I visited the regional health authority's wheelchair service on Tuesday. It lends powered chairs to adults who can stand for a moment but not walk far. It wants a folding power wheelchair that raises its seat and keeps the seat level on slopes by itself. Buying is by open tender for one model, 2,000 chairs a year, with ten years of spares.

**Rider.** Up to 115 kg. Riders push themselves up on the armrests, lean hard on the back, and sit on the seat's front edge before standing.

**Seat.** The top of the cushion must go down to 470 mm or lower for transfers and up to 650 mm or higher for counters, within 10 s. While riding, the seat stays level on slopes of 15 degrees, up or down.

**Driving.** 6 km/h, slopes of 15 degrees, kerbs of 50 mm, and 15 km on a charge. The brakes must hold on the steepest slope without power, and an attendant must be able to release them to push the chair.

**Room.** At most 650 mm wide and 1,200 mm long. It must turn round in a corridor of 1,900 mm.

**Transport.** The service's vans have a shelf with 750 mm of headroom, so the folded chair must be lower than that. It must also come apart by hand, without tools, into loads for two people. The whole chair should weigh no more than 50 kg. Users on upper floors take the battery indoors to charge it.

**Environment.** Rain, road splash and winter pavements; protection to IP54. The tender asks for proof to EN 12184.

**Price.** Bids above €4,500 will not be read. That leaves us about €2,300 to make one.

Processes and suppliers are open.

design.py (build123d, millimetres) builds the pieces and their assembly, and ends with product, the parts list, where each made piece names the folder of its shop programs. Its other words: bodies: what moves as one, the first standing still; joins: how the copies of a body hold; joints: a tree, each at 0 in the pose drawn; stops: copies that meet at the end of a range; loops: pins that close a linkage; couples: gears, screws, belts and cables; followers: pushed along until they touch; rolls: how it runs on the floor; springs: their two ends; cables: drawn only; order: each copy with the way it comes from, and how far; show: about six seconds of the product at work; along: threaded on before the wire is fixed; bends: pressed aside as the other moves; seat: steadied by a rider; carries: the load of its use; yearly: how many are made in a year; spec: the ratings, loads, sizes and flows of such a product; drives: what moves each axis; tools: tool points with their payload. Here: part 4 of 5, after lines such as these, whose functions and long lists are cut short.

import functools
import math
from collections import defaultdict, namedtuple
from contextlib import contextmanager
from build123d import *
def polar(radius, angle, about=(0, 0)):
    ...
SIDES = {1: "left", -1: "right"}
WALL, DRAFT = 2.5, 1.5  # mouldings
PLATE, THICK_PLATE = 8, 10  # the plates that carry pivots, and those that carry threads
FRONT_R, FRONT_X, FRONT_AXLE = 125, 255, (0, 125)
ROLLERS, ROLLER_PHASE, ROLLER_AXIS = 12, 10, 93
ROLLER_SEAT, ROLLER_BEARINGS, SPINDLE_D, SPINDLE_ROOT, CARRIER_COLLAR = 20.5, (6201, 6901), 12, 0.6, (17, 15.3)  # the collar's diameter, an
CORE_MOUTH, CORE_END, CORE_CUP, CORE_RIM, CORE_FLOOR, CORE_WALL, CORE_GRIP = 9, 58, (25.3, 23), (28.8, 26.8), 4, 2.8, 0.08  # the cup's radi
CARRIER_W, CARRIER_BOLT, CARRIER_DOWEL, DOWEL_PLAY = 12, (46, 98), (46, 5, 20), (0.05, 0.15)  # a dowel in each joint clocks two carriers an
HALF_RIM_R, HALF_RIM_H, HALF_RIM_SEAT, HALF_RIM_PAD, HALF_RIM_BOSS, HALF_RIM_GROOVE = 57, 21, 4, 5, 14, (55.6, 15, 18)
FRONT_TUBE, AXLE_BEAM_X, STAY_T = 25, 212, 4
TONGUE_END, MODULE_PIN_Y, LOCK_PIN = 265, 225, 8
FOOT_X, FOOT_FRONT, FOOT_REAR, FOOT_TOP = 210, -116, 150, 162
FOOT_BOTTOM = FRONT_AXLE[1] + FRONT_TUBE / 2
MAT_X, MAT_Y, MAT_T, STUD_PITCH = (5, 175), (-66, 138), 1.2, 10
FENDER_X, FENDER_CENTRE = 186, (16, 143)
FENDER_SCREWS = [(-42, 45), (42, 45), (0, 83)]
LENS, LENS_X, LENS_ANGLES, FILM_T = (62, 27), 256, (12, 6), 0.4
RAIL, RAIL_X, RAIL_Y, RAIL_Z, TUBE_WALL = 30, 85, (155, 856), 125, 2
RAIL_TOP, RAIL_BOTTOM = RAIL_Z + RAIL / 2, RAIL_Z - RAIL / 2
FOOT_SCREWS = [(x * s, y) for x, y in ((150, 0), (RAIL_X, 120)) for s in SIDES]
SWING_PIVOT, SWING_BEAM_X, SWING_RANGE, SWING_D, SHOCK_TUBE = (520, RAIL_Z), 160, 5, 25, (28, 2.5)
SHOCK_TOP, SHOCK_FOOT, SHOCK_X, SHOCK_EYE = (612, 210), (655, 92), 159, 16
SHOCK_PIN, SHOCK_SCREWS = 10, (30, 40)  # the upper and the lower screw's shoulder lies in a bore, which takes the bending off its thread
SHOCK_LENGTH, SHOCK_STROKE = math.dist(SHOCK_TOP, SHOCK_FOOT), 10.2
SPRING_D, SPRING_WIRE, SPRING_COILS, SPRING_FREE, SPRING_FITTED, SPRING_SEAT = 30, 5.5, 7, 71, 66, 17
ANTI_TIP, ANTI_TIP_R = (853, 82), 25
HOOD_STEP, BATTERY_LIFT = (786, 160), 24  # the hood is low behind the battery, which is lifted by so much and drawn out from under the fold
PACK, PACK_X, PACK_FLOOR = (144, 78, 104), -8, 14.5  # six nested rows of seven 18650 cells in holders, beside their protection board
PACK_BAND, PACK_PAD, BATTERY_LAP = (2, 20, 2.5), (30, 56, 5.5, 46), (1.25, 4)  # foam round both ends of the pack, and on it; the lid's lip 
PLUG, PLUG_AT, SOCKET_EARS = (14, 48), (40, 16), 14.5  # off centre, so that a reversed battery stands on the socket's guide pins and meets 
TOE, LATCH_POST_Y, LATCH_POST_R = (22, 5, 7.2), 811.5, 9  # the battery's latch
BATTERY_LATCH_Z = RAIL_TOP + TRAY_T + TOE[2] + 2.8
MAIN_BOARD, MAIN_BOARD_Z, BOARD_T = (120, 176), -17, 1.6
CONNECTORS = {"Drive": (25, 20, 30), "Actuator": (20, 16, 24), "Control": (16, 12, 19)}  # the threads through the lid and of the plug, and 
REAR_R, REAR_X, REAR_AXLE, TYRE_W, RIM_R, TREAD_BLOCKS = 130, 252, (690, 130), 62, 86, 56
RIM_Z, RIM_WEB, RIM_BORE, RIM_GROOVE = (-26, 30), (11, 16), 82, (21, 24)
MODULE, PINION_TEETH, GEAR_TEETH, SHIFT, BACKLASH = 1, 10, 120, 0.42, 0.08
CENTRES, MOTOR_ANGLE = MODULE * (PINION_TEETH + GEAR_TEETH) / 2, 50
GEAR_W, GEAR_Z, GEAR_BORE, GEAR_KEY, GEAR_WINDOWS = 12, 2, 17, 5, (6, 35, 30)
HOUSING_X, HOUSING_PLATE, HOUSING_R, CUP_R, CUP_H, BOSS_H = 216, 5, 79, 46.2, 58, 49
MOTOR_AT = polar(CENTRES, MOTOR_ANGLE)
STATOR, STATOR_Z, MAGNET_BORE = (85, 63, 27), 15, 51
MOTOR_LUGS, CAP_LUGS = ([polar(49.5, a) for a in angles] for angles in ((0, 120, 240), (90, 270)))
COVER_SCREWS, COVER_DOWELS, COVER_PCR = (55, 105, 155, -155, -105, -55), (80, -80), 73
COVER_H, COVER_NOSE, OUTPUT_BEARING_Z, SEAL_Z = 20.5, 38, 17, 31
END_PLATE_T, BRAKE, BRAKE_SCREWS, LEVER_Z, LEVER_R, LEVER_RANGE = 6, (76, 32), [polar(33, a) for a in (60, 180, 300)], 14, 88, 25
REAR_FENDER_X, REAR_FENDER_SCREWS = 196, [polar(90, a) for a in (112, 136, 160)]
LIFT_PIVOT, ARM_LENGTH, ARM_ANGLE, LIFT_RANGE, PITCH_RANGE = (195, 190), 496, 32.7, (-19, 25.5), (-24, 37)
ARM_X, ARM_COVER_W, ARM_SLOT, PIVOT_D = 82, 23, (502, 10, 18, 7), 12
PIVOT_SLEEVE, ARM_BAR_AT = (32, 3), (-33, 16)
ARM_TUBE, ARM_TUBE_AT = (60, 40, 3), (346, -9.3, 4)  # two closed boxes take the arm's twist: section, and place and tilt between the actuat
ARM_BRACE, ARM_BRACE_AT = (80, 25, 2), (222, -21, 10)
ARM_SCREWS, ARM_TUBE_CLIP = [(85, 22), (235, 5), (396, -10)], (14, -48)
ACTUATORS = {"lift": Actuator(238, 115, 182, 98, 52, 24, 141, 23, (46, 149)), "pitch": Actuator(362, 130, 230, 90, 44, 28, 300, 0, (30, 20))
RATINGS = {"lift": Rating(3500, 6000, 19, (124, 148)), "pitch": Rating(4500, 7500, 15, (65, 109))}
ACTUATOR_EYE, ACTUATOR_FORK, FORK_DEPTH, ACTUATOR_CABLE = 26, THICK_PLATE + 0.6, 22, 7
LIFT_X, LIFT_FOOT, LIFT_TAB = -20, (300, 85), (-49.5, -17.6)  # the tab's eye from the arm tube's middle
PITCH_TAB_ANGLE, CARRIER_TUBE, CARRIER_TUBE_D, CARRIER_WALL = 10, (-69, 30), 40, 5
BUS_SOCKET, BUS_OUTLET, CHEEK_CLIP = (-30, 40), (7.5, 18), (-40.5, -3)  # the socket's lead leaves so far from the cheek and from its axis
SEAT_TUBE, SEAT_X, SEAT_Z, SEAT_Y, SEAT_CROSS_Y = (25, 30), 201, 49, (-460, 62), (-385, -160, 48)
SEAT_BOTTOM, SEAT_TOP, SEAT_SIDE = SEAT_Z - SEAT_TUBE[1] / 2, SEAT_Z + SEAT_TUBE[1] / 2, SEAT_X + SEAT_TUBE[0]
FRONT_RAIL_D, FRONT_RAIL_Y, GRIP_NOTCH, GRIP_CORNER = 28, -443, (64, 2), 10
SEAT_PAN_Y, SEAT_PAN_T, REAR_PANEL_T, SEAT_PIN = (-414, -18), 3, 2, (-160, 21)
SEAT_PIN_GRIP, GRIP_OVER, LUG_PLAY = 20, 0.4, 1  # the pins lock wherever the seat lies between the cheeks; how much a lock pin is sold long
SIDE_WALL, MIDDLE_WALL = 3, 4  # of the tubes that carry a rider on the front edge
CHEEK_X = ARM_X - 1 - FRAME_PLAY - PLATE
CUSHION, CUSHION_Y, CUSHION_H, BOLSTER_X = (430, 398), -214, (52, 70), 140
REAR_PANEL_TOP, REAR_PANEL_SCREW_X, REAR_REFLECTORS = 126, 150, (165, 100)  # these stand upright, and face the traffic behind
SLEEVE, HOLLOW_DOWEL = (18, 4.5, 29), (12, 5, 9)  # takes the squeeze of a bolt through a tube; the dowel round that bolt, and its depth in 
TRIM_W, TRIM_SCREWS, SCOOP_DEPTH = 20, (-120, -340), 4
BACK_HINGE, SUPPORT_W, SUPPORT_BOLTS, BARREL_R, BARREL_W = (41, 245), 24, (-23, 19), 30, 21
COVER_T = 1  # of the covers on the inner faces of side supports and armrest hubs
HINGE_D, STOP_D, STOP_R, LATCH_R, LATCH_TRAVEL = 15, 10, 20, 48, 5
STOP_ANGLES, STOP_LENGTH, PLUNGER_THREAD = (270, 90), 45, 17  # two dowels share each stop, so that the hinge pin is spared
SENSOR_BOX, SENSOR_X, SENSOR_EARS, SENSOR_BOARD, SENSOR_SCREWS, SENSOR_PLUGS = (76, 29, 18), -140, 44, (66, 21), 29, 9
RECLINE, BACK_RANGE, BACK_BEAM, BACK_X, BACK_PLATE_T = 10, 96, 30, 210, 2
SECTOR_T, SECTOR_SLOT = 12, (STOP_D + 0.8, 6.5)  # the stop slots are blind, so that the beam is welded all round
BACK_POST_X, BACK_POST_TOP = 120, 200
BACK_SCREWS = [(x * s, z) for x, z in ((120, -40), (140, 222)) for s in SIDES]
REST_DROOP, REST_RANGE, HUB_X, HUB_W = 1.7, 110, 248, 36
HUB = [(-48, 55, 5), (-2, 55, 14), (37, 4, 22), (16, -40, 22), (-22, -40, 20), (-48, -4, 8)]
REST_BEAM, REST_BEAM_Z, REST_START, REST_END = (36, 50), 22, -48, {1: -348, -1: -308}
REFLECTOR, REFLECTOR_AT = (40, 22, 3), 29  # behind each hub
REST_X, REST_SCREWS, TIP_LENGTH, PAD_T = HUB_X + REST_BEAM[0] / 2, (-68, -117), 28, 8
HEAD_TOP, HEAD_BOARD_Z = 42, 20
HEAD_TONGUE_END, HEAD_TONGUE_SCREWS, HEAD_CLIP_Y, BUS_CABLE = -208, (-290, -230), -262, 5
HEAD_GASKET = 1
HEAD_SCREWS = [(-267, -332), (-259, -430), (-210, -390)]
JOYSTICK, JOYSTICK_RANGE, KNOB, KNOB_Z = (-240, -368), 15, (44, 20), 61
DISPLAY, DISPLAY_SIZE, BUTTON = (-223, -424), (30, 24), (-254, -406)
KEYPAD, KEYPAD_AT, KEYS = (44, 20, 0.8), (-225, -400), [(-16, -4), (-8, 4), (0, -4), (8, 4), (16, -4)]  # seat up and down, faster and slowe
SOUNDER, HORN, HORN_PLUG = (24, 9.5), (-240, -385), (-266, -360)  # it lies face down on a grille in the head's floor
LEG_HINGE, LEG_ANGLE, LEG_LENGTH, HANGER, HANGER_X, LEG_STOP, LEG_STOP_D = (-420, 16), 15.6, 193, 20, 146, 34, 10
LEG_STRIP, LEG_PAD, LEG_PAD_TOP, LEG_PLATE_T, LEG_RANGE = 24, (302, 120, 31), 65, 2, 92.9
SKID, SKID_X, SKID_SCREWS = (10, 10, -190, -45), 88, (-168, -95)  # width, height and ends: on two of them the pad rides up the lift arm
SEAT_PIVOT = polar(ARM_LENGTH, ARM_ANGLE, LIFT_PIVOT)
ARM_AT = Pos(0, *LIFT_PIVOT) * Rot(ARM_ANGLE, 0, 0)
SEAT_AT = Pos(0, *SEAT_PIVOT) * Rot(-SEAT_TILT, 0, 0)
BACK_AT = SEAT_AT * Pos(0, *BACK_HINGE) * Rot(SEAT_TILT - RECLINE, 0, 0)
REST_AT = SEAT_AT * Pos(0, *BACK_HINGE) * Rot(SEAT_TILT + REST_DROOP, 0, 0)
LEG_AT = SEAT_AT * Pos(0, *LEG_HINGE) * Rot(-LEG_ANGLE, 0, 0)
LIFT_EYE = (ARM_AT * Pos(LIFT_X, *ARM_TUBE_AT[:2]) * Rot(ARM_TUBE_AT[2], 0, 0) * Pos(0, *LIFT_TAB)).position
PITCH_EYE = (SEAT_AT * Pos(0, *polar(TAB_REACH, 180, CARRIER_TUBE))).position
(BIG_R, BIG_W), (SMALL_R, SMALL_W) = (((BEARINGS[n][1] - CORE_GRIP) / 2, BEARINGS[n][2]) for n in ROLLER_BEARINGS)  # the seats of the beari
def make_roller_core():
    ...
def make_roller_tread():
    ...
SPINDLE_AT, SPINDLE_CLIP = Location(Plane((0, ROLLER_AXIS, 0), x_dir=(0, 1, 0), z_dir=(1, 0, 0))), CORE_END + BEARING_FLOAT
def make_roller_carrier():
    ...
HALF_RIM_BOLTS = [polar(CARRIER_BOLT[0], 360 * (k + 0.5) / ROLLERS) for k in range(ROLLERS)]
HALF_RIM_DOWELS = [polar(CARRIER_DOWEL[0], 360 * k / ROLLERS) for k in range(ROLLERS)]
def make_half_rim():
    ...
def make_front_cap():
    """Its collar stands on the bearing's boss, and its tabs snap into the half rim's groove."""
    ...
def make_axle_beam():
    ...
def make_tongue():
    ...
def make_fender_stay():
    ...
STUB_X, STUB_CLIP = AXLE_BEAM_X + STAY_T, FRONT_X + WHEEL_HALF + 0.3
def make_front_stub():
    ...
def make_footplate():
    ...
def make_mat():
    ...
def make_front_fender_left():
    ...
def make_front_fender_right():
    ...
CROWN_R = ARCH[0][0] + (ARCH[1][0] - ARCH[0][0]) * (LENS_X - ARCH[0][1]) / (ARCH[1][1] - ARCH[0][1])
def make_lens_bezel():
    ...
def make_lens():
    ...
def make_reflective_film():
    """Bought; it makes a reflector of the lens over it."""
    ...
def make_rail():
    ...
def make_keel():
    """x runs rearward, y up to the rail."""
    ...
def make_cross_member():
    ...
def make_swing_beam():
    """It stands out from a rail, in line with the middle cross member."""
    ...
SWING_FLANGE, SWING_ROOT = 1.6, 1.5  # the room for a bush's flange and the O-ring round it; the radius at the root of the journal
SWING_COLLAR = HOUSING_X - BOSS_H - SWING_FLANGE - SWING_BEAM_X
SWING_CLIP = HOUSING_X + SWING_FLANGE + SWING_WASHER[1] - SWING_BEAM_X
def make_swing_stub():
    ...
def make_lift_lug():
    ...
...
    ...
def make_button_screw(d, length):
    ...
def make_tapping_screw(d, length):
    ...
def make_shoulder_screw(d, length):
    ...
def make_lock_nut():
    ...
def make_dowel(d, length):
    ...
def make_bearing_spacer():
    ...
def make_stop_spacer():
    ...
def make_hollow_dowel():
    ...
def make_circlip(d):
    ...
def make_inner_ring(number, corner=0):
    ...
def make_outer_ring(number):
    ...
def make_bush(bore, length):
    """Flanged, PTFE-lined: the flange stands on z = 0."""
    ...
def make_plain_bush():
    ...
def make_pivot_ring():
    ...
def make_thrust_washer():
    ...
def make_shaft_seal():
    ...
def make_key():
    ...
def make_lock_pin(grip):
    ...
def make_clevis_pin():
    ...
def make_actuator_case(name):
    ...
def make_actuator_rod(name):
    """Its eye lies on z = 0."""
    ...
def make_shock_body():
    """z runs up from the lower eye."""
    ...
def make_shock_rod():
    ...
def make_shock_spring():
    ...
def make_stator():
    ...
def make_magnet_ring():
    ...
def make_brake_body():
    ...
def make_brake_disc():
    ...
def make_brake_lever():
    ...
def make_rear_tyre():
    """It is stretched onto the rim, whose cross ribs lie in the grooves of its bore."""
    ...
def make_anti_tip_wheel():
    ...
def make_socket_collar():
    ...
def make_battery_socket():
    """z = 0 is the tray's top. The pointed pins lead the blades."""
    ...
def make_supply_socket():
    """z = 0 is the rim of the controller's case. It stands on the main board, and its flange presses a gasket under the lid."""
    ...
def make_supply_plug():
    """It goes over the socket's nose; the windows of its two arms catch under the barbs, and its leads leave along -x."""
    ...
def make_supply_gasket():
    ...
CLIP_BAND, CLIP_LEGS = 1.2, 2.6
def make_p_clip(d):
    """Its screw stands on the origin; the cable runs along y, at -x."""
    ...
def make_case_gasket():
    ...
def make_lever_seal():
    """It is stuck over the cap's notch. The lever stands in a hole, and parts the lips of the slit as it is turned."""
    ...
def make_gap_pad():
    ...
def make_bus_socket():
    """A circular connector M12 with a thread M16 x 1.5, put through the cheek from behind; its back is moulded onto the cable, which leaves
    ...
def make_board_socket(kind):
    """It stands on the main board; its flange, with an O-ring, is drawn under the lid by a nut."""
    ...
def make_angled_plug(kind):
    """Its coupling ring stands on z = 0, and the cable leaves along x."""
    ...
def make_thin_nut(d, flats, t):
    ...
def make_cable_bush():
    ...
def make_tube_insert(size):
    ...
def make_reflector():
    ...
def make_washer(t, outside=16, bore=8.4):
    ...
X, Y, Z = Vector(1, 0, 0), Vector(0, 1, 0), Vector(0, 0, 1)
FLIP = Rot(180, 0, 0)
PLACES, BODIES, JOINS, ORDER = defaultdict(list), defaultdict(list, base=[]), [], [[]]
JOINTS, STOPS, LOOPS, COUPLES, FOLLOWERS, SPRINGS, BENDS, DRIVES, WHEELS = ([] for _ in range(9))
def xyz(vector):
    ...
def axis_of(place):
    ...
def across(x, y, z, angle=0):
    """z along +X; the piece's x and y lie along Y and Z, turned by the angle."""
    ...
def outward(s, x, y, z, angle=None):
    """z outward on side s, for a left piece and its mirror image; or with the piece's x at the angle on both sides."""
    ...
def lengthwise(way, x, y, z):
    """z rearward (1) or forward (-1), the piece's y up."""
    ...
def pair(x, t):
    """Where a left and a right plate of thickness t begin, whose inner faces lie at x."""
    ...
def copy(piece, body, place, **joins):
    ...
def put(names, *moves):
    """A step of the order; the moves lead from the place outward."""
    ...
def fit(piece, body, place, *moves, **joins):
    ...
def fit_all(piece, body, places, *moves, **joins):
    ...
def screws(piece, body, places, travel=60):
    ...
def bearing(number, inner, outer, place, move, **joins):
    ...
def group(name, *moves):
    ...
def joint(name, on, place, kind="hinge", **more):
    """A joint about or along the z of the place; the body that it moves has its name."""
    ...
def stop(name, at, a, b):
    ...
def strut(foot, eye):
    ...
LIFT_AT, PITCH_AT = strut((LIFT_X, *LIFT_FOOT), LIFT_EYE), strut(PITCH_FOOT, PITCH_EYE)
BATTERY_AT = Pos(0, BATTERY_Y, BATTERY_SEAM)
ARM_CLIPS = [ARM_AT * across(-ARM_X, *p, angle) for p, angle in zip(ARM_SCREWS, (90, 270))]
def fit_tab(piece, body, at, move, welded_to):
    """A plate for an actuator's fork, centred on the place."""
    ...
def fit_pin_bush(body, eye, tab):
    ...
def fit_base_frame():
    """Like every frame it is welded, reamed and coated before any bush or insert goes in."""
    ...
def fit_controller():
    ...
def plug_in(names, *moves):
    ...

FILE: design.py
def fit_shock(s):
    side = SIDES[s]
    body, rod = f"{side} shock", f"{side} damper"
    at, top = strut((s * SHOCK_X, *SHOCK_FOOT), (s * SHOCK_X, *SHOCK_TOP)), outward(s, SHOCK_X, *SHOCK_TOP)
    parts = put([copy("Shock body", body, at), copy("Shock rod", rod, at), copy("Shock spring", rod, at * Pos(0, 0, SPRING_SEAT))], 80 * s * X)
    fit("Shoulder screw 10x30", "base", outward(s, SHOCK_BAR_X + BAR_PLUG_SEAT.floor, *SHOCK_TOP), 60 * s * X)
    joint(body, "base", top, range=[-4, 4])
    joint(rod, body, at, "slide", range=[0, SHOCK_STROKE])
    LOOPS.append({"between": [rod, f"{side} swing arm"], "at": xyz(at.position), "axis": xyz(X)})
    SPRINGS.append({"copy": parts[2], "from": [rod, xyz((at * Pos(0, 0, SPRING_SEAT)).position)], "to": [body, xyz((at * Pos(0, 0, SPRING_SEAT + SPRING_FITTED)).position)]})
    for end in (0, SWING_RANGE):
        stop(f"{side} swing arm", end, *parts[:2])


def inboard(s, p, z, angle=None):
    """A place on a drive housing: p from the axle, z inward from the gear cover's face."""
    return outward(-s, z - HOUSING_X, REAR_AXLE[0] + p[0], REAR_AXLE[1] + p[1], angle)


def fit_drive(s):
    side, out = SIDES[s], s * X
    arm, rotor, wheel, lever = (f"{side} {body}" for body in ("swing arm", "rotor", "wheel", "brake lever"))
    motor, axle = inboard(s, MOTOR_AT, 0, MOTOR_ANGLE), outward(s, HOUSING_X, *REAR_AXLE, MOTOR_ANGLE)
    brake = motor * Pos(0, 0, BRAKE_Z)
    fit("Pivot ring", "base", outward(s, SWING_BEAM_X + SWING_COLLAR + SWING_FLANGE / 2, *SWING_PIVOT), 90 * out)
    with group(f"{side} drive", 160 * out):
        housing = fit(f"Drive housing {side}", arm, inboard(s, (0, 0), 0))
        fit("Bush 25", arm, inboard(s, PIVOT_AT, 0) * FLIP, 30 * out, press=housing)
        fit("Bush 25", arm, inboard(s, PIVOT_AT, BOSS_H), -30 * out, press=housing)
        bearing(6002, rotor, arm, motor * Pos(0, 0, MOTOR_BEARING_Z), -60 * out, press=housing)
        bearing(6002, wheel, arm, inboard(s, (0, 0), 0), 30 * out, press=housing)
        fit("Cable bush", arm, motor * across(-CUP_R, 0, MOTOR_LEAD[2]) * FLIP, -20 * Plane(motor).x_dir, press=housing)
        stator = fit("Stator", arm, motor * Pos(0, 0, STATOR_Z), -60 * out, glue=housing)
        with group(f"{side} rotor", -80 * out):
            shaft = fit("Rotor shaft", rotor, motor)
            magnets = fit("Magnet ring", rotor, motor * Pos(0, 0, STATOR_Z), 60 * out, glue=shaft)
            pinion = fit("Pinion", rotor, motor * Pos(0, 0, ROTOR_NOSE) * FLIP * Rot(0, 0, 180 / PINION_TEETH), 40 * out, press=shaft)
        with group(f"{side} end plate", -50 * out):
            end_plate = fit("End plate", arm, motor * Pos(0, 0, CUP_H))
            bearing(6002, rotor, arm, motor * Pos(0, 0, CUP_H - END_BOSS), 30 * out, press=end_plate)
        screws("Cap screw M4x12", arm, [brake * Pos(*p) for p in MOTOR_LUGS])
        parts = put([copy("Brake body", arm, brake), copy("Brake disc", rotor, brake), copy("Brake lever", lever, brake)], -50 * out)
        screws("Cap screw M4x30", arm, [brake * Pos(*p, BRAKE[1] - 8) for p in BRAKE_SCREWS])
        cap = fit("Brake cap", arm, brake, -60 * out)
        BENDS.append([fit("Lever seal", arm, brake, 60 * Plane(brake).x_dir, glue=cap), parts[2]])
        screws("Button screw M4x8", arm, [brake * Pos(*p, WALL) for p in CAP_LUGS])
        grip = brake * across(LEVER_R - GRIP_LENGTH, 0, LEVER_Z + LEVER_SECTION[1] / 2)
        fit("Lever grip", lever, grip, 50 * axis_of(grip), press=parts[2])
        fit_all("Dowel 4x10", arm, [inboard(s, p, -5) for p in HOUSING_DOWELS], 30 * out, press=housing)
        with group(f"{side} gear cover", 50 * out):
            cover = fit("Gear cover", arm, axle)
            bearing(6004, wheel, arm, axle * Pos(0, 0, OUTPUT_BEARING_Z), -50 * out, press=cover)
            fit("Shaft seal", arm, axle * Pos(0, 0, COVER_NOSE) * FLIP, 30 * out, press=cover)
            output = fit("Output shaft", wheel, axle, 70 * out)
            fit("Circlip 20", wheel, axle * Pos(0, 0, OUTPUT_BEARING_Z - 1.25), -50 * out)
            fit("Key", wheel, axle * KEY_AT, 8 * axis_of(axle * KEY_AT), -40 * out)
            gear = fit("Gear", wheel, axle * Pos(0, 0, GEAR_Z), -40 * out, press=output)
        screws("Cap screw M4x16", arm, [axle * Pos(*polar(COVER_PCR, a), COVER_FLANGE) for a in COVER_SCREWS])
    fit("Pivot ring", "base", outward(s, HOUSING_X + SWING_FLANGE / 2, *SWING_PIVOT), 90 * out)
    fit("Thrust washer", "base", outward(s, HOUSING_X + SWING_FLANGE, *SWING_PIVOT), 90 * out)
    fit("Circlip 25", "base", outward(s, SWING_BEAM_X + SWING_CLIP + 0.05, *SWING_PIVOT), 90 * out)
    fit("Shoulder screw 10x40", arm, inboard(s, SHOCK_AT, SHOCK_SEAT.floor), -56 * out, -100 * Z)
    fit_fender(s, "Rear", arm, REAR_FENDER_X, REAR_AXLE, LENS_ANGLES[1])
    fit_all("Button screw M4x10", arm, [inboard(s, p, FENDER_SEAT + WALL) for p in REAR_FENDER_SCREWS], -14 * out, 200 * Z)
    at = outward(s, REAR_X, *REAR_AXLE, MOTOR_ANGLE)
    with group(f"{side} wheel", 90 * out):
        rim = fit("Rear rim", wheel, at)
        tyre = fit("Rear tyre", wheel, at, 80 * out, press=rim)  # stretched over the rib
    screws("Cap screw M6x12", wheel, [at * Pos(*p, RIM_WEB[1]) for p in FLANGE_HOLES])
    fit("Rear cap", wheel, at, 40 * out, snap=rim)
    plug_in([f"{side} drive"], 60 * Z)
    joint(arm, "base", across(s * HOUSING_X, *SWING_PIVOT), range=[0, SWING_RANGE])
    joint(wheel, arm, across(s * REAR_X, *REAR_AXLE))
    joint(rotor, arm, across(*motor.position))
    joint(lever, arm, brake, range=[0, LEVER_RANGE], holds_by=[parts[2], parts[0]])
    COUPLES.append({"follows": rotor, "drive": wheel, "ratio": -GEAR_TEETH / PINION_TEETH, "between": [pinion, gear]})
    DRIVES.append({"joint": wheel, "by": [stator, magnets], "rated": 32.8, "peak": 72, "speed": 735, "brake": True})  # 2.82 and 6.2 N m through 12 : 1 at 97 %; 6 km/h
    WHEELS.append([wheel, tyre])


def fit_fender(s, kind, body, x, centre, angle):
    crown = Pos(s * LENS_X, *centre) * Rot(angle, 0, 0) * Pos(0, 0, CROWN_R) * Rot(0, 0, -90 * s)
    with group(f"{SIDES[s]} {kind.lower()} fender", 200 * Z):
        fender = fit(f"{kind} fender {SIDES[s]}", body, outward(s, x, *centre))
        fit("Lens bezel", body, crown, 30 * axis_of(crown), glue=fender)
        film = fit("Reflective film", body, crown, 30 * axis_of(crown), glue=fender)
        fit("Lens", body, crown, 30 * axis_of(crown), glue=film)


def fit_anti_tip(s):
    name, at = f"{SIDES[s]} anti-tip wheel", outward(s, RAIL_X + RAIL / 2 + THICK_PLATE, *ANTI_TIP)
    fit("Anti-tip wheel", name, at, 60 * Y)
    fit("Shoulder screw 8x20", "base", at, 60 * s * X)
    joint(name, "base", at)


def fit_covers():
    fit("Hood", "base", Pos(), 200 * Z)
    screws("Tapping screw 4.2x13", "base", [Pos(*p, RAIL_TOP + WALL) for p, _ in HOOD_WELLS], 140)
    fit("Belly pan", "base", Pos(), -100 * Z)
    screws("Tapping screw 4.2x13", "base", [Pos(*p, RAIL_BOTTOM - WALL) * FLIP for p in PAN_WELLS], 120)


BUS_AT = SEAT_AT * outward(-1, CHEEK_X + PLATE, *BUS_SOCKET, 270)
CARRIER_CLIP = SEAT_AT * across(-CHEEK_X, *CHEEK_CLIP, 180)
TUBE_CLIP = ARM_AT * Pos(0, *ARM_TUBE_AT[:2]) * Rot(ARM_TUBE_AT[2], 0, 0) * Pos(*ARM_TUBE_CLIP[::-1], ARM_TUBE[1] / 2)


def fit_arm():
    with group("lift arm", 250 * Z):
        first = fit("Arm plate", "lift", ARM_AT * across(ARM_X, 0, 0))
        ties = [fit(piece, "lift", ARM_AT * across(-ARM_X, *at), -40 * X, weld=first) for piece, at in (("Arm tube", ARM_TUBE_AT), ("Arm brace", ARM_BRACE_AT), ("Arm bar", ARM_BAR_AT))]
        tab = fit_tab("Actuator tab", "lift", ARM_AT * across(LIFT_X, *ARM_TUBE_AT), -130 * X, ties[0])
        plates = [first, fit("Arm plate", "lift", ARM_AT * across(-ARM_X - PLATE, 0, 0), -40 * X, weld=ties)]
        fit_pin_bush("lift", LIFT_EYE, tab)
        for s, side_plate in zip(SIDES, plates):
            fit_all("Bush 12", "lift", [outward(s, ARM_X + PLATE, *p) for p in (LIFT_PIVOT, SEAT_PIVOT)], 30 * s * X, press=side_plate)
        fit("P-clip 5", "lift", TUBE_CLIP, 20 * axis_of(TUBE_CLIP))
        screws("Tapping screw 4.2x13", "lift", [TUBE_CLIP * Pos(0, 0, CLIP_LEGS)])
    fit_pivot(LIFT_PIVOT)
    with group("seat carrier", 200 * Z):
        first = fit("Carrier cheek", "pitch", SEAT_AT * across(CHEEK_X, 0, 0))
        cross = fit("Carrier tube", "pitch", SEAT_AT * across(-CHEEK_X, *CARRIER_TUBE), -40 * X, weld=first)
        tab = fit_tab("Carrier tab", "pitch", SEAT_AT * across(0, *CARRIER_TUBE, 180), -130 * X, cross)
        cheeks = [first, fit("Carrier cheek", "pitch", SEAT_AT * across(-CHEEK_X - PLATE, 0, 0), -40 * X, weld=cross)]
        fit_pin_bush("pitch", PITCH_EYE, tab)
        for s, cheek in zip(SIDES, cheeks):
            fit("Bush 12", "pitch", outward(s, CHEEK_X + PLATE, *SEAT_PIVOT), 30 * s * X, press=cheek)
        fit("Bus socket", "pitch", BUS_AT, 40 * X)
        fit("Socket nut", "pitch", BUS_AT, -30 * X)
        fit("P-clip 5", "pitch", CARRIER_CLIP, 20 * X)
        screws("Button screw M4x10", "pitch", [CARRIER_CLIP * Pos(0, 0, CLIP_LEGS)], 30)
    fit_pivot(SEAT_PIVOT)
    joint("lift", "base", across(0, *LIFT_PIVOT), range=list(LIFT_RANGE))
    joint("pitch", "lift", across(0, *SEAT_PIVOT) * FLIP, range=list(PITCH_RANGE))
    fit_actuator("lift", LIFT_AT, LIFT_EYE, [40 * Plane(LIFT_AT).y_dir, -400 * axis_of(LIFT_AT)], [-100 * Z, 400 * Y])
    fit_actuator("pitch", PITCH_AT, PITCH_EYE, [Vector(0, *polar(200, 125))], [-200 * Plane(PITCH_AT).y_dir, 100 * Z])
    DRIVES[-1]["with"] = "lift"  # its actuator stands on the base, and runs with the lift to keep the seat level
    plug_in(["lift", "pitch", "bus"], 45 * Z, -80 * Y, 400 * X)
    for s, side in SIDES.items():
        fit(f"Arm cover {side}", "lift", ARM_AT * outward(s, ARM_X, 0, 0), 80 * s * X)
        fit_all("Tapping screw 3.5x16", "lift", [ARM_AT * outward(s, ARM_X, *p) * FLIP for p in ARM_SCREWS[len(ARM_CLIPS) * (s < 0):]], -30 * s * X, 200 * axis_of(ARM_AT))
    fit_all("P-clip 5", "lift", ARM_CLIPS, 4 * X, 200 * axis_of(ARM_AT))
    fit_all("Tapping screw 3.5x19", "lift", [at * Pos(0, 0, CLIP_LEGS) for at in ARM_CLIPS], 28 * X, 200 * axis_of(ARM_AT))


def fit_pivot(at):
    fit("Pivot shaft", "lift", across(0, *at), 220 * X)
    for s in SIDES:
        fit("Circlip 12", "lift", outward(s, PIVOT_CLIP + 0.05, *at), 60 * s * X)


def fit_actuator(name, at, eye, moves, pin_moves):
    """It pushes from the base to the body of that name, and is rated on its shortest lever; its speed is that on the longest."""
    case, rod, length = f"{name} actuator", f"{name} rod", (eye - at.position).length
    out, (force, peak, speed, (shortest, longest)) = length - ACTUATORS[name].closed, RATINGS[name]
    parts = put([copy(f"{name.title()} actuator case", case, at), copy(f"{name.title()} actuator rod", rod, at * Pos(0, 0, length))], *moves)
    for body, p, away in zip((case, rod), (at.position, eye), pin_moves):
        pin = across(p.X - ACTUATOR_EYE / 2, p.Y, p.Z) * FLIP
        fit("Clevis pin", body, pin, -32 * X, away)
        fit("Circlip 10", body, pin * Pos(0, 0, -ACTUATOR_EYE - 1.05), 8 * X, away)
    joint(case, "base", across(*at.position), range=[-35, 35])
    joint(rod, case, at, "slide", range=[-out, ACTUATORS[name].stroke - out])
    LOOPS.append({"between": [rod, name], "at": xyz(eye), "axis": xyz(X)})
    DRIVES.append({"joint": name, "by": parts, "rated": force * shortest // 1000, "peak": peak * shortest // 1000, "speed": round(math.degrees(speed / longest), 1), "brake": True})


def fit_roller_wheel(s):
    side, hub = SIDES[s], across(s * FRONT_X, *FRONT_AXLE, ROLLER_PHASE)
    wheel, treads, first = f"{side} front wheel", [], CARRIER_BOLT[1] - 180 / ROLLERS
    halves = [hub * Rot(0, 0, first) * Pos(0, 0, CARRIER_W / 2), hub * Rot(0, 0, first + 720 / ROLLERS) * FLIP * Pos(0, 0, CARRIER_W / 2)]
    joint(wheel, "base", hub)
    with group(wheel, 90 * s * X):
        for k, half in enumerate(halves):
            with group(f"{side} half rim {k + 1}"):
                rim = fit("Half rim", wheel, half)
                bearing(6202, "base", wheel, half * Pos(0, 0, HALF_RIM_SEAT), 30 * axis_of(half), press=rim)
        for k in range(ROLLERS):
            roller, module = f"{side} roller {k + 1}", hub * Rot(0, 0, 360 * k / ROLLERS)
            at = module * SPINDLE_AT
            with group(roller):
                core = fit("Roller core", roller, at)
                treads.append(fit("Roller tread", roller, at, 70 * axis_of(at), overmould=core))
                bearing(ROLLER_BEARINGS[0], wheel, roller, at * Pos(0, 0, ROLLER_SEAT), -40 * axis_of(at), press=core)
                fit("Roller carrier", wheel, module, -80 * axis_of(at))
                fit("Bearing spacer", wheel, at * Pos(0, 0, ROLLER_SEAT + BIG_W), 40 * axis_of(at))
                bearing(ROLLER_BEARINGS[1], wheel, roller, at * Pos(0, 0, CORE_END - SMALL_W), 30 * axis_of(at), press=core)
                fit("Circlip 12", wheel, at * Pos(0, 0, SPINDLE_CLIP + 0.05) * Rot(0, 0, 90), 30 * axis_of(at))
            joint(roller, wheel, at)
        put([f"@{side} half rim 1"])
        put([f"@{side} roller {k + 1}" for k in range(ROLLERS)], -70 * X)  # nested into a loose ring on the bench; each dowel then draws two of them into place
        fit_all("Dowel 5x20", wheel, [halves[0] * Pos(*p, -(CARRIER_W + CARRIER_DOWEL[2]) / 2) for p in HALF_RIM_DOWELS], -30 * X)
        put([f"@{side} half rim 2"], -60 * X)
        for half in halves:
            screws("Cap screw M5x30", wheel, [half * Pos(*p, HALF_RIM_PAD) for p in HALF_RIM_BOLTS[1::2]])
    fit("Circlip 15", "base", outward(s, STUB_CLIP + 0.05, *FRONT_AXLE), 40 * s * X)
    fit("Front cap", wheel, outward(s, FRONT_X, *FRONT_AXLE), 40 * s * X, snap=f"Half rim-{len(PLACES['Half rim']) - (s > 0)}")
    WHEELS.append([wheel, *treads])


def fit_front_section():
    with group("front section", -200 * Y):
        beam = fit("Axle beam", "base", across(-AXLE_BEAM_X, *FRONT_AXLE))
        fit_all("Tongue", "base", [lengthwise(1, s * RAIL_X, FRONT_TUBE / 2, RAIL_Z) for s in SIDES], 40 * Y, weld=beam)
        for s, x in zip(SIDES, pair(AXLE_BEAM_X, STAY_T)):
            stay = fit("Fender stay", "base", across(x, *FRONT_AXLE), 40 * s * X, weld=beam)
            fit("Front stub", "base", outward(s, STUB_X, *FRONT_AXLE), 40 * s * X, weld=stay)
        footplate = fit("Footplate", "base", Pos(0, 0, FOOT_BOTTOM), 120 * Z)
        screws("Cap screw M6x16", "base", [Pos(*p, FOOT_BOTTOM - TUBE_WALL) * FLIP for p in FOOT_SCREWS])
        fit_all("Mat", "base", [Pos(s * sum(MAT_X) / 2, sum(MAT_Y) / 2, FOOT_TOP) for s in SIDES], 100 * Z, glue=footplate)
        for s in SIDES:
            fit_fender(s, "Front", "base", FENDER_X, FENDER_CENTRE, LENS_ANGLES[0])
            screws("Tapping screw 4.2x16", "base", [outward(s, STUB_X, FENDER_CENTRE[0] + y, FENDER_CENTRE[1] + z) for y, z in FENDER_SCREWS], 100)
            fit_roller_wheel(s)
    for k, s in enumerate(SIDES, 1):
        fit("Lock pin 8x30", "base", outward(s, RAIL_X + RAIL / 2, MODULE_PIN_Y, RAIL_Z), 220 * s * X, snap=f"Rail-{k}")  # its balls lock until the button is pressed


def fit_control_head(beam):
    up, board_top = axis_of(REST_AT), HEAD_BOARD_Z + BOARD_T
    with group("hand control", -120 * Plane(REST_AT).y_dir):
        head = fit("Control head", "right armrest", REST_AT)
        fit("Sounder", "right armrest", REST_AT * Pos(*HORN, HEAD_BOTTOM + WALL), 60 * up, glue=head)
        fit("P-clip 5", "right armrest", REST_AT * HEAD_CLIP, 20 * up)
        screws("Tapping screw 3.5x13", "right armrest", [REST_AT * HEAD_CLIP * Pos(0, 0, CLIP_LEGS)])
        board = fit("Hand board", "right armrest", REST_AT * Pos(0, 0, HEAD_BOARD_Z), 40 * up)
        at = REST_AT * Pos(*JOYSTICK, HEAD_TOP)
        base, stick = put([copy("Joystick base", "right armrest", at, solder=board), copy("Joystick stick", "joystick", at)], 40 * up)
        fit("Display", "right armrest", REST_AT * Pos(*DISPLAY, board_top), 40 * up, solder=board)
        fit("Power button", "right armrest", REST_AT * Pos(*BUTTON, board_top), 40 * up, solder=board)
        with group("control lid", 80 * up):
            lid = fit("Control lid", "right armrest", REST_AT)
            fit("Head gasket", "right armrest", REST_AT * Pos(0, 0, HEAD_TOP - HEAD_GASKET), -40 * up, glue=lid)
            fit("Keypad", "right armrest", REST_AT * Pos(*KEYPAD_AT, HEAD_TOP + WALL), 20 * up, glue=lid)
        screws("Tapping screw 2.9x16", "right armrest", [REST_AT * Pos(*p, HEAD_BOARD_Z - WALL) * FLIP for p in HEAD_SCREWS])
        fit("Knob", "joystick", REST_AT * Pos(*JOYSTICK, KNOB_Z), 40 * up, press=stick)
    screws("Tapping screw 3.5x13", "right armrest", [REST_AT * Pos(-REST_X, y, HEAD_BOTTOM) * FLIP for y in HEAD_TONGUE_SCREWS])
    joint("joystick", "right armrest", at, "ball", range=[-JOYSTICK_RANGE, JOYSTICK_RANGE], holds_by=[stick, base])  # a gimbal, which does not turn about its stem


def behind_hub(s):
    """The middle of the slanted, drafted face at the rear of an armrest hub."""
    top, rear = (Vector(s * HUB_X, *p[:2]) for p in HUB[1:3])
    down = (rear - top).normalized()
    return REST_AT * Plane(top + REFLECTOR_AT * down, down, X.cross(down)).location * Rot(1.5 * s, 0, 0) * Pos(0, -s * HUB_W / 2, 0)


def on_right_support(place):
    """The mirror image of a place on the left one."""
    left, flip = Plane(across(SEAT_SIDE, 0, 0) * place), lambda v: Vector(-v.X, v.Y, v.Z)
    return SEAT_AT * Plane(flip(left.origin), flip(left.x_dir), flip(left.z_dir)).location


BUS_CLIP = on_right_support(SUPPORT_CLIP)


def fit_side(s):
    """A side support with its armrest, which goes onto the seat as one."""
    side, out, forward = SIDES[s], s * X, -Plane(REST_AT).y_dir
    rest, at = f"{side} armrest", REST_AT * outward(s, HUB_X, 0, 0)
    joint(rest, "pitch", REST_AT * across(s * HUB_X, 0, 0) * FLIP, range=[0, REST_RANGE], holds_by="hand")
    with group(f"{side} side", 80 * out):
        support = fit(f"Side support {side}", "pitch", SEAT_AT * outward(s, SEAT_SIDE, 0, 0))
        fit_all("Hollow dowel", "pitch", [SEAT_AT * outward(s, SEAT_SIDE - HOLLOW_DOWEL[2], y, SEAT_Z) for y in SUPPORT_BOLTS], -30 * out, press=support)
        fit("Support cover", "pitch", SEAT_AT * across(pair(SEAT_SIDE - COVER_T, COVER_T)[s < 0], 0, 0), -30 * out, glue=support)
        fit("Support panel", "pitch", SEAT_AT * across(pair(SEAT_SIDE + SUPPORT_W, COVER_T)[s < 0], 0, 0), 30 * out, glue=support)
        fit("Bush 15", "pitch", SEAT_AT * outward(s, SEAT_SIDE, *BACK_HINGE) * FLIP, -30 * out, press=support)
        fit("Bush 15", "pitch", SEAT_AT * outward(s, SEAT_SIDE + BARREL_W, *BACK_HINGE), 30 * out, press=support)
        dowel, _ = fit_all("Stop dowel", "pitch", [SEAT_AT * outward(s, HUB_X + STOP_REACH - STOP_LENGTH, *p) for p in STOPS_AT], 70 * out, press=support)
        with group(rest, 70 * out):
            hub = fit(f"Armrest hub {side}", rest, at)
            fit(f"Hub cover {side}", rest, REST_AT * across(pair(HUB_X - COVER_T, COVER_T)[s < 0], 0, 0), -30 * out, glue=hub)
            fit("Hinge pin", rest, at, -50 * out, press=hub)
            fit("Reflector", rest, behind_hub(s), 30 * axis_of(behind_hub(s)), glue=hub)
            beam = fit(f"Armrest beam {side}", rest, REST_AT * lengthwise(-1, s * REST_X, REST_START, REST_BEAM_Z), 100 * forward)
            screws("Button screw M5x10", rest, [REST_AT * Pos(s * REST_X, y, HEAD_BOTTOM) * FLIP for y in REST_SCREWS])
            if s > 0:
                fit("Armrest tip", rest, REST_AT * lengthwise(-1, REST_X, REST_END[1], REST_BEAM_Z), 40 * forward, glue=beam)
            else:
                fit_control_head(beam)
            fit(f"Armrest pad {side}", rest, REST_AT * Pos(s * REST_X, REST_START, REST_BEAM_Z + REST_BEAM[1] / 2), 60 * axis_of(REST_AT), glue=beam)
        fit("Circlip 15", rest, at * Pos(0, 0, HINGE_CLIP - 1.05), -40 * out)
        if s < 0:
            fit("P-clip 5", "pitch", BUS_CLIP, 20 * axis_of(BUS_CLIP))
            screws("Button screw M4x10", "pitch", [BUS_CLIP * Pos(0, 0, CLIP_LEGS)])
    fit_all("Button screw M8x45", "pitch", [SEAT_AT * outward(s, SEAT_SIDE - SLEEVE[2], y, SEAT_Z) * FLIP for y in SUPPORT_BOLTS], -50 * out, -100 * axis_of(SEAT_AT))
    for end in (0, REST_RANGE):
        stop(rest, end, hub, dowel)


def fit_cushion(piece, cover, body, at, board, *moves):
    with group(f"covered {piece.lower()}", *moves):
        foam = fit(piece, body, at, glue=board)  # on hook-and-loop tape, and pulled off to reach the screws
        fit(cover, body, at, 90 * axis_of(at), glue=foam)


def fit_backrest():
    rear, front = Plane(BACK_AT).y_dir, -BACK_BEAM / 2
    with group("backrest", -80 * X):
        beam = fit("Back beam", "backrest", BACK_AT * across(-BACK_X, 0, 0))
        sectors = [fit("Back sector", "backrest", BACK_AT * outward(s, BACK_X, 0, 0, SECTOR_ANGLE), 40 * s * X, weld=beam) for s in SIDES]
        posts = fit_all("Back post", "backrest", [BACK_AT * Pos(s * BACK_POST_X, 0, -front) for s in SIDES], 60 * rear, weld=beam)
        sheet = fit("Back plate", "backrest", BACK_AT * lengthwise(-1, 0, front, 0), -40 * rear, weld=[beam, *posts])
        for s, side_plate in zip(SIDES, sectors):
            fit("Bush 15", "backrest", BACK_AT * outward(s, BACK_X + SECTOR_T, 0, 0), 30 * s * X, press=side_plate)
        fit("Back shell", "backrest", BACK_AT * lengthwise(1, 0, front, 0), 80 * rear)
        screws("Tapping screw 4.2x16", "backrest", [BACK_AT * lengthwise(-1, x, front - BACK_PLATE_T, z) for x, z in BACK_SCREWS])
        fit_cushion("Back cushion", "Back cover", "backrest", BACK_AT * lengthwise(-1, 0, front - BACK_PLATE_T, 0), sheet, -40 * rear)
    joint("backrest", "pitch", BACK_AT * across(0, 0, 0), range=[0, BACK_RANGE], after={"latch": LATCH_TRAVEL}, holds_by=["Plunger pin-1", "Side support left-1"])
    for end in (0, BACK_RANGE):
        stop("backrest", end, "Back sector-1", "Stop dowel-1")

def fit_leg_pad():
    down, front, x = -axis_of(LEG_AT), -Plane(LEG_AT).y_dir, HANGER_X + HANGER
    with group("leg pad", 60 * down):
        sheet = fit("Leg plate", "leg pad", LEG_AT * lengthwise(-1, 0, LEG_PLATE_T - HANGER / 2, 0))
        hangers = [fit("Hanger", "leg pad", LEG_AT * Pos(s * (x - HANGER / 2), 0, HANGER / 2) * FLIP, 40 * s * X, weld=sheet) for s in SIDES]
        for s, hanger in zip(SIDES, hangers):
            for end in (Pos(0, 0, HANGER / 2), Pos(0, 0, -LEG_LENGTH) * FLIP):
                at = LEG_AT * Pos(s * (x - HANGER / 2), 0, 0) * end
                fit(f"Tube insert {HANGER}", "leg pad", at, 20 * axis_of(at), press=hanger)
        skid, _ = fit_all("Skid", "leg pad", [LEG_AT * lengthwise(1, s * SKID_X, LEG_PLATE_T - HANGER / 2, 0) for s in SIDES], -30 * front)
        screws("Tapping screw 2.9x9.5", "leg pad", [LEG_AT * lengthwise(-1, hole[0], -HANGER / 2, hole[1]) for hole in SKID_HOLES])
        fit_cushion("Leg pad", "Leg cover", "leg pad", LEG_AT * lengthwise(-1, 0, -HANGER / 2, LEG_PAD_Y), sheet, 40 * front)
    for s in SIDES:
        at = SEAT_AT * outward(s, 0, *LEG_HINGE)
        fit("Friction washer", "pitch", at * Pos(0, 0, x), -60 * Z)
        fit("Cap screw M8x45", "pitch", at * Pos(0, 0, x + 1.6 + PLATE), 100 * s * X)
        washer = fit("Wave washer", "pitch", at * Pos(0, 0, HANGER_X) * FLIP, -30 * s * X, 100 * front)
        fit("Lock nut", "pitch", at * Pos(0, 0, HANGER_X - 0.5) * FLIP, -30 * s * X, 100 * front)
        at = SEAT_AT * outward(s, x + 1.6, *LEG_STOP_AT)
        post = fit("Stop spacer", "pitch", at * FLIP, -60 * front)
        fit("Cap screw M6x16", "pitch", at * Pos(0, 0, PLATE), 60 * s * X)
    joint("leg pad", "pitch", LEG_AT * across(0, 0, 0) * FLIP, range=[0, LEG_RANGE], holds_by=[washer, hangers[1]])
    stop("leg pad", 0, hangers[1], post)
    stop("leg pad", LEG_RANGE, hangers[1], "Front rail-1")
    FOLLOWERS.append({"joint": "leg pad", "between": [skid, "Arm cover left-1"], "pushed": True})


def fit_plunger(name, on, at, *moves):
    body, pin = put([copy("Plunger body", on, at), copy("Plunger pin", name, at)], *moves)
    joint(name, on, at, "slide", range=[0, LATCH_TRAVEL], holds_by=[pin, body])


def fit_seat():
    up, rear = axis_of(SEAT_AT), Plane(SEAT_AT).y_dir
    side_tube = lambda s: SEAT_AT * lengthwise(1, s * (SEAT_X + SEAT_SIDE) / 2, SEAT_Y[0], SEAT_Z) * Rot(0, 0, 90 + 90 * s)
    with group("seat", 26 * rear, 250 * up):
        left = fit("Seat side tube", "pitch", side_tube(1))
        ends = fit_all("Seat cross tube", "pitch", [SEAT_AT * across(-SEAT_X, y, SEAT_Z) for y in SEAT_CROSS_Y[::2]], 60 * up, weld=left)
        middle = fit("Seat middle tube", "pitch", SEAT_AT * across(-SEAT_X, SEAT_CROSS_Y[1], SEAT_Z), 60 * up, weld=left)
        rail = fit("Front rail", "pitch", SEAT_AT * across(0, FRONT_RAIL_Y, SEAT_Z), 60 * up, weld=left)
        tubes = [left, fit("Seat side tube", "pitch", side_tube(-1), -60 * X, weld=[*ends, middle, rail])]
        for s, side_rail in zip(SIDES, tubes):
            fit_all("Crush sleeve", "pitch", [SEAT_AT * outward(s, SEAT_SIDE - SLEEVE[2], y, SEAT_Z) for y in SUPPORT_BOLTS], 40 * s * X, weld=side_rail)
        fit_all("Seat lug", "pitch", [SEAT_AT * across(x, *SEAT_PIN) for x in pair(CHEEK_X - LUG_PLAY - THICK_PLATE, THICK_PLATE)], -60 * up, weld=middle)
        fit_all("Leg bracket", "pitch", [SEAT_AT * across(x, 0, 0) for x in pair(HANGER_X + HANGER + 1.6, PLATE)], -60 * up, weld=ends[0])
        pan = fit("Seat pan", "pitch", SEAT_AT * Pos(0, 0, SEAT_TOP), 40 * up, weld=[*tubes, middle, ends[0]])
        at = SEAT_AT * lengthwise(1, SENSOR_X, SEAT_CROSS_Y[1] + SEAT_TUBE[0] / 2, SEAT_Z)
        with group("sensor", 30 * rear, -100 * up):  # filled with resin round its board and leads after the test; the resin is not drawn
            fit("Sensor box", "pitch", at)
            fit("Sensor board", "pitch", at * Pos(0, 0, SENSOR_BOARD_Z - BOARD_T), -30 * rear)
            screws("Tapping screw 2.9x9.5", "pitch", [at * Pos(s * SENSOR_SCREWS, 0, SENSOR_BOARD_Z - BOARD_T) * FLIP for s in SIDES])
        fit_all("Tapping screw 2.9x9.5", "pitch", [at * Pos(s * SENSOR_EARS, 0, WALL) for s in SIDES], 30 * rear, -100 * up)
        for (s, side), side_rail in zip(SIDES.items(), tubes):
            fit("Corner cap", "pitch", side_tube(s) * FLIP, -40 * rear, glue=side_rail)
            fit("Corner cap", "pitch", side_tube(s) * Pos(0, 0, SEAT_Y[1] - SEAT_Y[0]), 40 * rear, glue=side_rail)
            fit(f"Rail trim {side}", "pitch", SEAT_AT * outward(s, SEAT_SIDE, 0, 0), 40 * s * X)
            fit_all("Tapping screw 4.2x16", "pitch", [SEAT_AT * outward(s, SEAT_SIDE - SIDE_WALL, y, SEAT_Z) * FLIP for y in TRIM_SCREWS], -42 * s * X, -100 * up)
        at = SEAT_AT * lengthwise(1, 0, SEAT_CROSS_Y[2] + SEAT_TUBE[0] / 2, 0)
        panel = fit("Rear panel", "pitch", at, 40 * rear)
        fit_all("Reflector", "pitch", [at * Pos(s * REAR_REFLECTORS[0], REAR_REFLECTORS[1], REAR_PANEL_T) for s in SIDES], 30 * rear, glue=panel)
        screws("Tapping screw 4.2x13", "pitch", [at * Pos(s * REAR_PANEL_SCREW_X, SEAT_Z, REAR_PANEL_T) for s in SIDES])
        fit_leg_pad()
        fit_side(1)
        fit_backrest()
        fit_side(-1)
        at = BACK_AT * across(SEAT_SIDE - 1 - PLUNGER_THREAD, *LATCH_ON_BACK) * FLIP
        with group("latch", -25 * X, 100 * Y):
            fit_plunger("latch", "backrest", at)
            fit("Plunger washer", "backrest", BACK_AT * across(BACK_X, *LATCH_ON_BACK) * FLIP, 30 * X)
        fit_cushion("Seat cushion", "Seat cover", "pitch", SEAT_AT * Pos(0, CUSHION_Y, SEAT_TOP + SEAT_PAN_T), pan, 20 * up, -450 * rear)
    for k, s in enumerate(SIDES, 1):
        fit("Lock pin 8x20", "pitch", SEAT_AT * outward(s, CHEEK_X + PLATE + LUG_PLAY, *SEAT_PIN), 220 * s * X, snap=f"Seat lug-{k}")  # its balls lock until the button is pressed
    fit("Bus plug", "pitch", BUS_AT * Pos(0, 0, -4.5), -40 * X, -100 * up)


def fit_battery():
    at = BATTERY_AT
    with group("battery", BATTERY_LIFT * Z, 200 * Y):
        tub = fit("Battery tub", "battery", at)
        fit("Battery plug", "battery", at * Pos(*PLUG_AT, TUB_FLOOR), 90 * Z, glue=tub)
        with group("cell pack", 90 * Z):
            pack, (_, w, start) = fit("Cell pack", "battery", at * Pos(PACK_X, 0, PACK_Z[0]), glue=tub), PACK_BAND
            for z, way in ((PACK_Z[0] + start, -1), (PACK_Z[1] - start - w, 1)):
                fit("Pack band", "battery", at * Pos(PACK_X, 0, z), 30 * way * Z, glue=pack)
            fit_all("Pack pad", "battery", [at * Pos(s * PACK_PAD[3], 0, PACK_Z[1]) for s in SIDES], 20 * Z, glue=pack)
        with group("battery lid", 70 * Z):
            fit("Battery lid", "battery", at, glue=tub)
            inlet = fit("Charging socket", "battery", at * CHARGE_AT, 40 * axis_of(CHARGE_AT))
            fit("Socket nut", "battery", at * CHARGE_AT * Pos(0, 0, -WALL) * FLIP, -22 * axis_of(CHARGE_AT), -60 * Z)
            fit("Charging cap", "battery", at * CHARGE_AT, 60 * axis_of(CHARGE_AT), press=inlet)
    fit_plunger("battery latch", "base", lengthwise(1, 0, LATCH_POST_Y + THICK_PLATE, BATTERY_LATCH_Z), 60 * Y)
    joint("battery", "base", at, "slide", range=[0, 90], comes_out=True, after={"battery latch": LATCH_TRAVEL}, holds_by=["Plunger pin-2", tub])


fit_base_frame()
fit_controller()
for hand in SIDES:
    fit_shock(hand)
    fit_drive(hand)
    fit_anti_tip(hand)
fit_covers()
fit_arm()
fit_front_section()
fit_seat()
fit_battery()


def copies(name, piece):
    return [place * piece for place in PLACES[name]]


if __name__ == "__main__":
    assembly = Compound(children=[
        *copies("Rail", make_rail()),  # Rail
        *copies("Cross member", make_cross_member()),  # Cross member
        *copies("Actuator lug", make_actuator_lug()),  # Actuator lug
        *copies("Pin bush", make_plain_bush()),  # Pin bush
        *copies("Swing beam", make_swing_beam()),  # Swing beam
        *copies("Swing stub", make_swing_stub()),  # Swing stub
        *copies("Lift lug", make_lift_lug()),  # Lift lug
        *copies("Shock tower", make_shock_tower()),  # Shock tower
        *copies("Anti-tip bracket", make_anti_tip_bracket()),  # Anti-tip bracket
        *copies("Tube insert 30", make_tube_insert(30)),  # Tube insert 30
        *copies("Bush 12", make_bush(12, 7)),  # Bush 12
        *copies("Pivot sleeve", make_pivot_sleeve()),  # Pivot sleeve
        *copies("Pivot tab", make_pivot_tab()),  # Pivot tab
        *copies("Shock bar", make_shock_bar()),  # Shock bar
        *copies("Bar plug", make_bar_plug()),  # Bar plug
        *copies("Keel", make_keel()),  # Keel
        *copies("Battery tray", make_battery_tray()),  # Battery tray
        *copies("Latch post", make_latch_post()),  # Latch post
        *copies("Battery socket", make_battery_socket()),  # Battery socket
        *copies("Socket collar", make_socket_collar()),  # Socket collar
        *copies("Cap screw M3x6", make_cap_screw(3, 6)),  # Cap screw M3x6
        *copies("P-clip 7", make_p_clip(ACTUATOR_CABLE)),  # P-clip 7
        *copies("Tapping screw 4.2x13", make_tapping_screw(4.2, 13)),  # Tapping screw 4.2x13
        *copies("P-clip 5", make_p_clip(5)),  # P-clip 5
        *copies("Controller case", make_controller_case()),  # Controller case
        *copies("Gap pad", make_gap_pad()),  # Gap pad
        *copies("Case gasket", make_case_gasket()),  # Case gasket
        *copies("Main board", make_main_board()),  # Main board
        *copies("Drive socket", make_board_socket("Drive")),  # Drive socket
        *copies("Drive nut", make_thin_nut(*CONNECTORS["Drive"][::2], 4)),  # Drive nut
        *copies("Drive plug", make_angled_plug("Drive")),  # Drive plug
        *copies("Actuator socket", make_board_socket("Actuator")),  # Actuator socket
        *copies("Actuator nut", make_thin_nut(*CONNECTORS["Actuator"][::2], 4)),  # Actuator nut
        *copies("Actuator plug", make_angled_plug("Actuator")),  # Actuator plug
        *copies("Control socket", make_board_socket("Control")),  # Control socket
        *copies("Control nut", make_thin_nut(*CONNECTORS["Control"][::2], 4)),  # Control nut
        *copies("Control plug", make_angled_plug("Control")),  # Control plug
        *copies("Controller lid", make_controller_lid()),  # Controller lid
        *copies("Button screw M4x8", make_button_screw(4, 8)),  # Button screw M4x8
        *copies("Supply socket", make_supply_socket()),  # Supply socket
        *copies("Supply gasket", make_supply_gasket()),  # Supply gasket
        *copies("Supply plug", make_supply_plug()),  # Supply plug
        *copies("Shock body", make_shock_body()),  # Shock body
        *copies("Shock rod", make_shock_rod()),  # Shock rod
        *copies("Shock spring", make_shock_spring()),  # Shock spring
        *copies("Shoulder screw 10x30", make_shoulder_screw(SHOCK_PIN, SHOCK_SCREWS[0])),  # Shoulder screw 10x30
        *copies("Circlip 10", make_circlip(10)),  # Circlip 10
        *copies("Drive housing left", make_drive_housing_left()),  # Drive housing left
        *copies("Bush 25", make_bush(25, 16.5)),  # Bush 25
        *copies("Bearing 6002 inner ring", make_inner_ring(6002)),  # Bearing 6002 inner ring
        *copies("Bearing 6002 outer ring", make_outer_ring(6002)),  # Bearing 6002 outer ring
        *copies("Cable bush", make_cable_bush()),  # Cable bush
        *copies("Stator", make_stator()),  # Stator
        *copies("Rotor shaft", make_rotor_shaft()),  # Rotor shaft
        *copies("Magnet ring", make_magnet_ring()),  # Magnet ring
        *copies("Pinion", make_pinion()),  # Pinion
        *copies("End plate", make_end_plate()),  # End plate
        *copies("Cap screw M4x12", make_cap_screw(4, 12)),  # Cap screw M4x12
        *copies("Brake body", make_brake_body()),  # Brake body
        *copies("Brake disc", make_brake_disc()),  # Brake disc
        *copies("Brake lever", make_brake_lever()),  # Brake lever
        *copies("Cap screw M4x30", make_cap_screw(4, 30)),  # Cap screw M4x30
        *copies("Brake cap", make_brake_cap()),  # Brake cap
        *copies("Lever seal", make_lever_seal()),  # Lever seal
        *copies("Lever grip", make_lever_grip()),  # Lever grip
        *copies("Dowel 4x10", make_dowel(4, 10)),  # Dowel 4x10
        *copies("Gear cover", make_gear_cover()),  # Gear cover
        *copies("Bearing 6004 inner ring", make_inner_ring(6004)),  # Bearing 6004 inner ring
        *copies("Bearing 6004 outer ring", make_outer_ring(6004)),  # Bearing 6004 outer ring
        *copies("Shaft seal", make_shaft_seal()),  # Shaft seal
        *copies("Output shaft", make_output_shaft()),  # Output shaft
        *copies("Circlip 20", make_circlip(20)),  # Circlip 20
        *copies("Key", make_key()),  # Key
        *copies("Gear", make_gear()),  # Gear
        *copies("Cap screw M4x16", make_cap_screw(4, 16)),  # Cap screw M4x16
        *copies("Circlip 25", make_circlip(25)),  # Circlip 25
        *copies("Pivot ring", make_pivot_ring()),  # Pivot ring
        *copies("Thrust washer", make_thrust_washer()),  # Thrust washer
        *copies("Shoulder screw 10x40", make_shoulder_screw(SHOCK_PIN, SHOCK_SCREWS[1])),  # Shoulder screw 10x40
        *copies("Rear fender left", make_rear_fender_left()),  # Rear fender left
        *copies("Lens bezel", make_lens_bezel()),  # Lens bezel
        *copies("Reflective film", make_reflective_film()),  # Reflective film
        *copies("Lens", make_lens()),  # Lens
        *copies("Button screw M4x10", make_button_screw(4, 10)),  # Button screw M4x10
        *copies("Rear rim", make_rear_rim()),  # Rear rim
        *copies("Rear tyre", make_rear_tyre()),  # Rear tyre
        *copies("Cap screw M6x12", make_cap_screw(6, 12)),  # Cap screw M6x12
        *copies("Rear cap", make_rear_cap()),  # Rear cap
        *copies("Anti-tip wheel", make_anti_tip_wheel()),  # Anti-tip wheel
        *copies("Shoulder screw 8x20", make_shoulder_screw(8, 20)),  # Shoulder screw 8x20
        *copies("Drive housing right", make_drive_housing_right()),  # Drive housing right
        *copies("Rear fender right", make_rear_fender_right()),  # Rear fender right
        *copies("Hood", make_hood()),  # Hood
        *copies("Belly pan", make_belly_pan()),  # Belly pan
        *copies("Arm plate", make_arm_plate()),  # Arm plate
        *copies("Arm tube", make_arm_tube()),  # Arm tube
        *copies("Arm brace", make_arm_brace()),  # Arm brace
        *copies("Arm bar", make_arm_bar()),  # Arm bar
        *copies("Actuator tab", make_actuator_tab()),  # Actuator tab
        *copies("Pivot shaft", make_pivot_shaft()),  # Pivot shaft
        *copies("Circlip 12", make_circlip(12)),  # Circlip 12
        *copies("Carrier cheek", make_carrier_cheek()),  # Carrier cheek
        *copies("Carrier tube", make_carrier_tube()),  # Carrier tube
        *copies("Carrier tab", make_carrier_tab()),  # Carrier tab
        *copies("Bus socket", make_bus_socket()),  # Bus socket
        *copies("Lift actuator case", make_actuator_case("lift")),  # Lift actuator case
        *copies("Lift actuator rod", make_actuator_rod("lift")),  # Lift actuator rod
        *copies("Clevis pin", make_clevis_pin()),  # Clevis pin
        *copies("Pitch actuator case", make_actuator_case("pitch")),  # Pitch actuator case
        *copies("Pitch actuator rod", make_actuator_rod("pitch")),  # Pitch actuator rod
        *copies("Arm cover left", make_arm_cover_left()),  # Arm cover left
        *copies("Tapping screw 3.5x16", make_tapping_screw(3.5, 16)),  # Tapping screw 3.5x16
        *copies("Arm cover right", make_arm_cover_right()),  # Arm cover right
        *copies("Tapping screw 3.5x19", make_tapping_screw(3.5, 19)),  # Tapping screw 3.5x19
        *copies("Axle beam", make_axle_beam()),  # Axle beam
        *copies("Tongue", make_tongue()),  # Tongue
        *copies("Fender stay", make_fender_stay()),  # Fender stay
        *copies("Front stub", make_front_stub()),  # Front stub
        *copies("Footplate", make_footplate()),  # Footplate
        *copies("Cap screw M6x16", make_cap_screw(6, 16)),  # Cap screw M6x16
        *copies("Mat", make_mat()),  # Mat
        *copies("Front fender left", make_front_fender_left()),  # Front fender left
        *copies("Tapping screw 4.2x16", make_tapping_screw(4.2, 16)),  # Tapping screw 4.2x16
        *copies("Half rim", make_half_rim()),  # Half rim
        *copies("Bearing 6202 inner ring", make_inner_ring(6202)),  # Bearing 6202 inner ring
        *copies("Bearing 6202 outer ring", make_outer_ring(6202)),  # Bearing 6202 outer ring
        *copies("Dowel 5x20", make_dowel(*CARRIER_DOWEL[1:])),  # Dowel 5x20
        *copies("Roller core", make_roller_core()),  # Roller core
        *copies("Roller tread", make_roller_tread()),  # Roller tread
        *copies("Bearing 6201 inner ring", make_inner_ring(6201, SPINDLE_ROOT + 0.1)),  # Bearing 6201 inner ring
        *copies("Bearing 6201 outer ring", make_outer_ring(6201)),  # Bearing 6201 outer ring
        *copies("Bearing 6901 inner ring", make_inner_ring(6901)),  # Bearing 6901 inner ring
        *copies("Bearing 6901 outer ring", make_outer_ring(6901)),  # Bearing 6901 outer ring
        *copies("Bearing spacer", make_bearing_spacer()),  # Bearing spacer
        *copies("Roller carrier", make_roller_carrier()),  # Roller carrier
        *copies("Cap screw M5x30", make_cap_screw(5, 30)),  # Cap screw M5x30
        *copies("Circlip 15", make_circlip(15)),  # Circlip 15
        *copies("Front cap", make_front_cap()),  # Front cap
        *copies("Front fender right", make_front_fender_right()),  # Front fender right
        *copies("Lock pin 8x30", make_lock_pin(30)),  # Lock pin 8x30
        *copies("Seat side tube", make_seat_side_tube()),  # Seat side tube
        *copies("Seat cross tube", make_seat_cross_tube()),  # Seat cross tube
        *copies("Seat middle tube", make_seat_middle_tube()),  # Seat middle tube
        *copies("Front rail", make_front_rail()),  # Front rail
        *copies("Crush sleeve", make_crush_sleeve()),  # Crush sleeve
        *copies("Seat lug", make_seat_lug()),  # Seat lug
        *copies("Leg bracket", make_leg_bracket()),  # Leg bracket
        *copies("Seat pan", make_seat_pan()),  # Seat pan
        *copies("Sensor box", make_sensor_box()),  # Sensor box
        *copies("Sensor board", make_sensor_board()),  # Sensor board
        *copies("Tapping screw 2.9x9.5", make_tapping_screw(2.9, 9.5)),  # Tapping screw 2.9x9.5
        *copies("Corner cap", make_corner_cap()),  # Corner cap
        *copies("Rail trim left", make_rail_trim_left()),  # Rail trim left
        *copies("Rail trim right", make_rail_trim_right()),  # Rail trim right
        *copies("Rear panel", make_rear_panel()),  # Rear panel
        *copies("Leg plate", make_leg_plate()),  # Leg plate
        *copies("Hanger", make_hanger()),  # Hanger
        *copies("Tube insert 20", make_tube_insert(20)),  # Tube insert 20
        *copies("Leg pad", make_leg_pad()),  # Leg pad
        *copies("Leg cover", make_leg_cover()),  # Leg cover
        *copies("Skid", make_skid()),  # Skid
        *copies("Friction washer", make_washer(1.6)),  # Friction washer
        *copies("Cap screw M8x45", make_cap_screw(8, 45)),  # Cap screw M8x45
        *copies("Wave washer", make_washer(0.5)),  # Wave washer
        *copies("Lock nut", make_lock_nut()),  # Lock nut
        *copies("Stop spacer", make_stop_spacer()),  # Stop spacer
        *copies("Side support left", make_side_support_left()),  # Side support left
        *copies("Hollow dowel", make_hollow_dowel()),  # Hollow dowel
        *copies("Support cover", make_support_cover()),  # Support cover
        *copies("Support panel", make_support_panel()),  # Support panel
        *copies("Bush 15", make_bush(15, 9)),  # Bush 15
        *copies("Stop dowel", make_dowel(STOP_D, STOP_LENGTH)),  # Stop dowel
        *copies("Armrest hub left", make_rest_hub_left()),  # Armrest hub left
        *copies("Hub cover left", make_hub_cover_left()),  # Hub cover left
        *copies("Hinge pin", make_hinge_pin()),  # Hinge pin
        *copies("Reflector", make_reflector()),  # Reflector
        *copies("Armrest beam left", make_rest_beam_left()),  # Armrest beam left
        *copies("Button screw M5x10", make_button_screw(5, 10)),  # Button screw M5x10
        *copies("Armrest tip", make_rest_tip()),  # Armrest tip
        *copies("Armrest pad left", make_rest_pad_left()),  # Armrest pad left
        *copies("Button screw M8x45", make_button_screw(8, 45)),  # Button screw M8x45
        *copies("Back beam", make_back_beam()),  # Back beam
        *copies("Back sector", make_back_sector()),  # Back sector
        *copies("Back post", make_back_post()),  # Back post
        *copies("Back plate", make_back_plate()),  # Back plate
        *copies("Back shell", make_back_shell()),  # Back shell
        *copies("Back cushion", make_back_cushion()),  # Back cushion
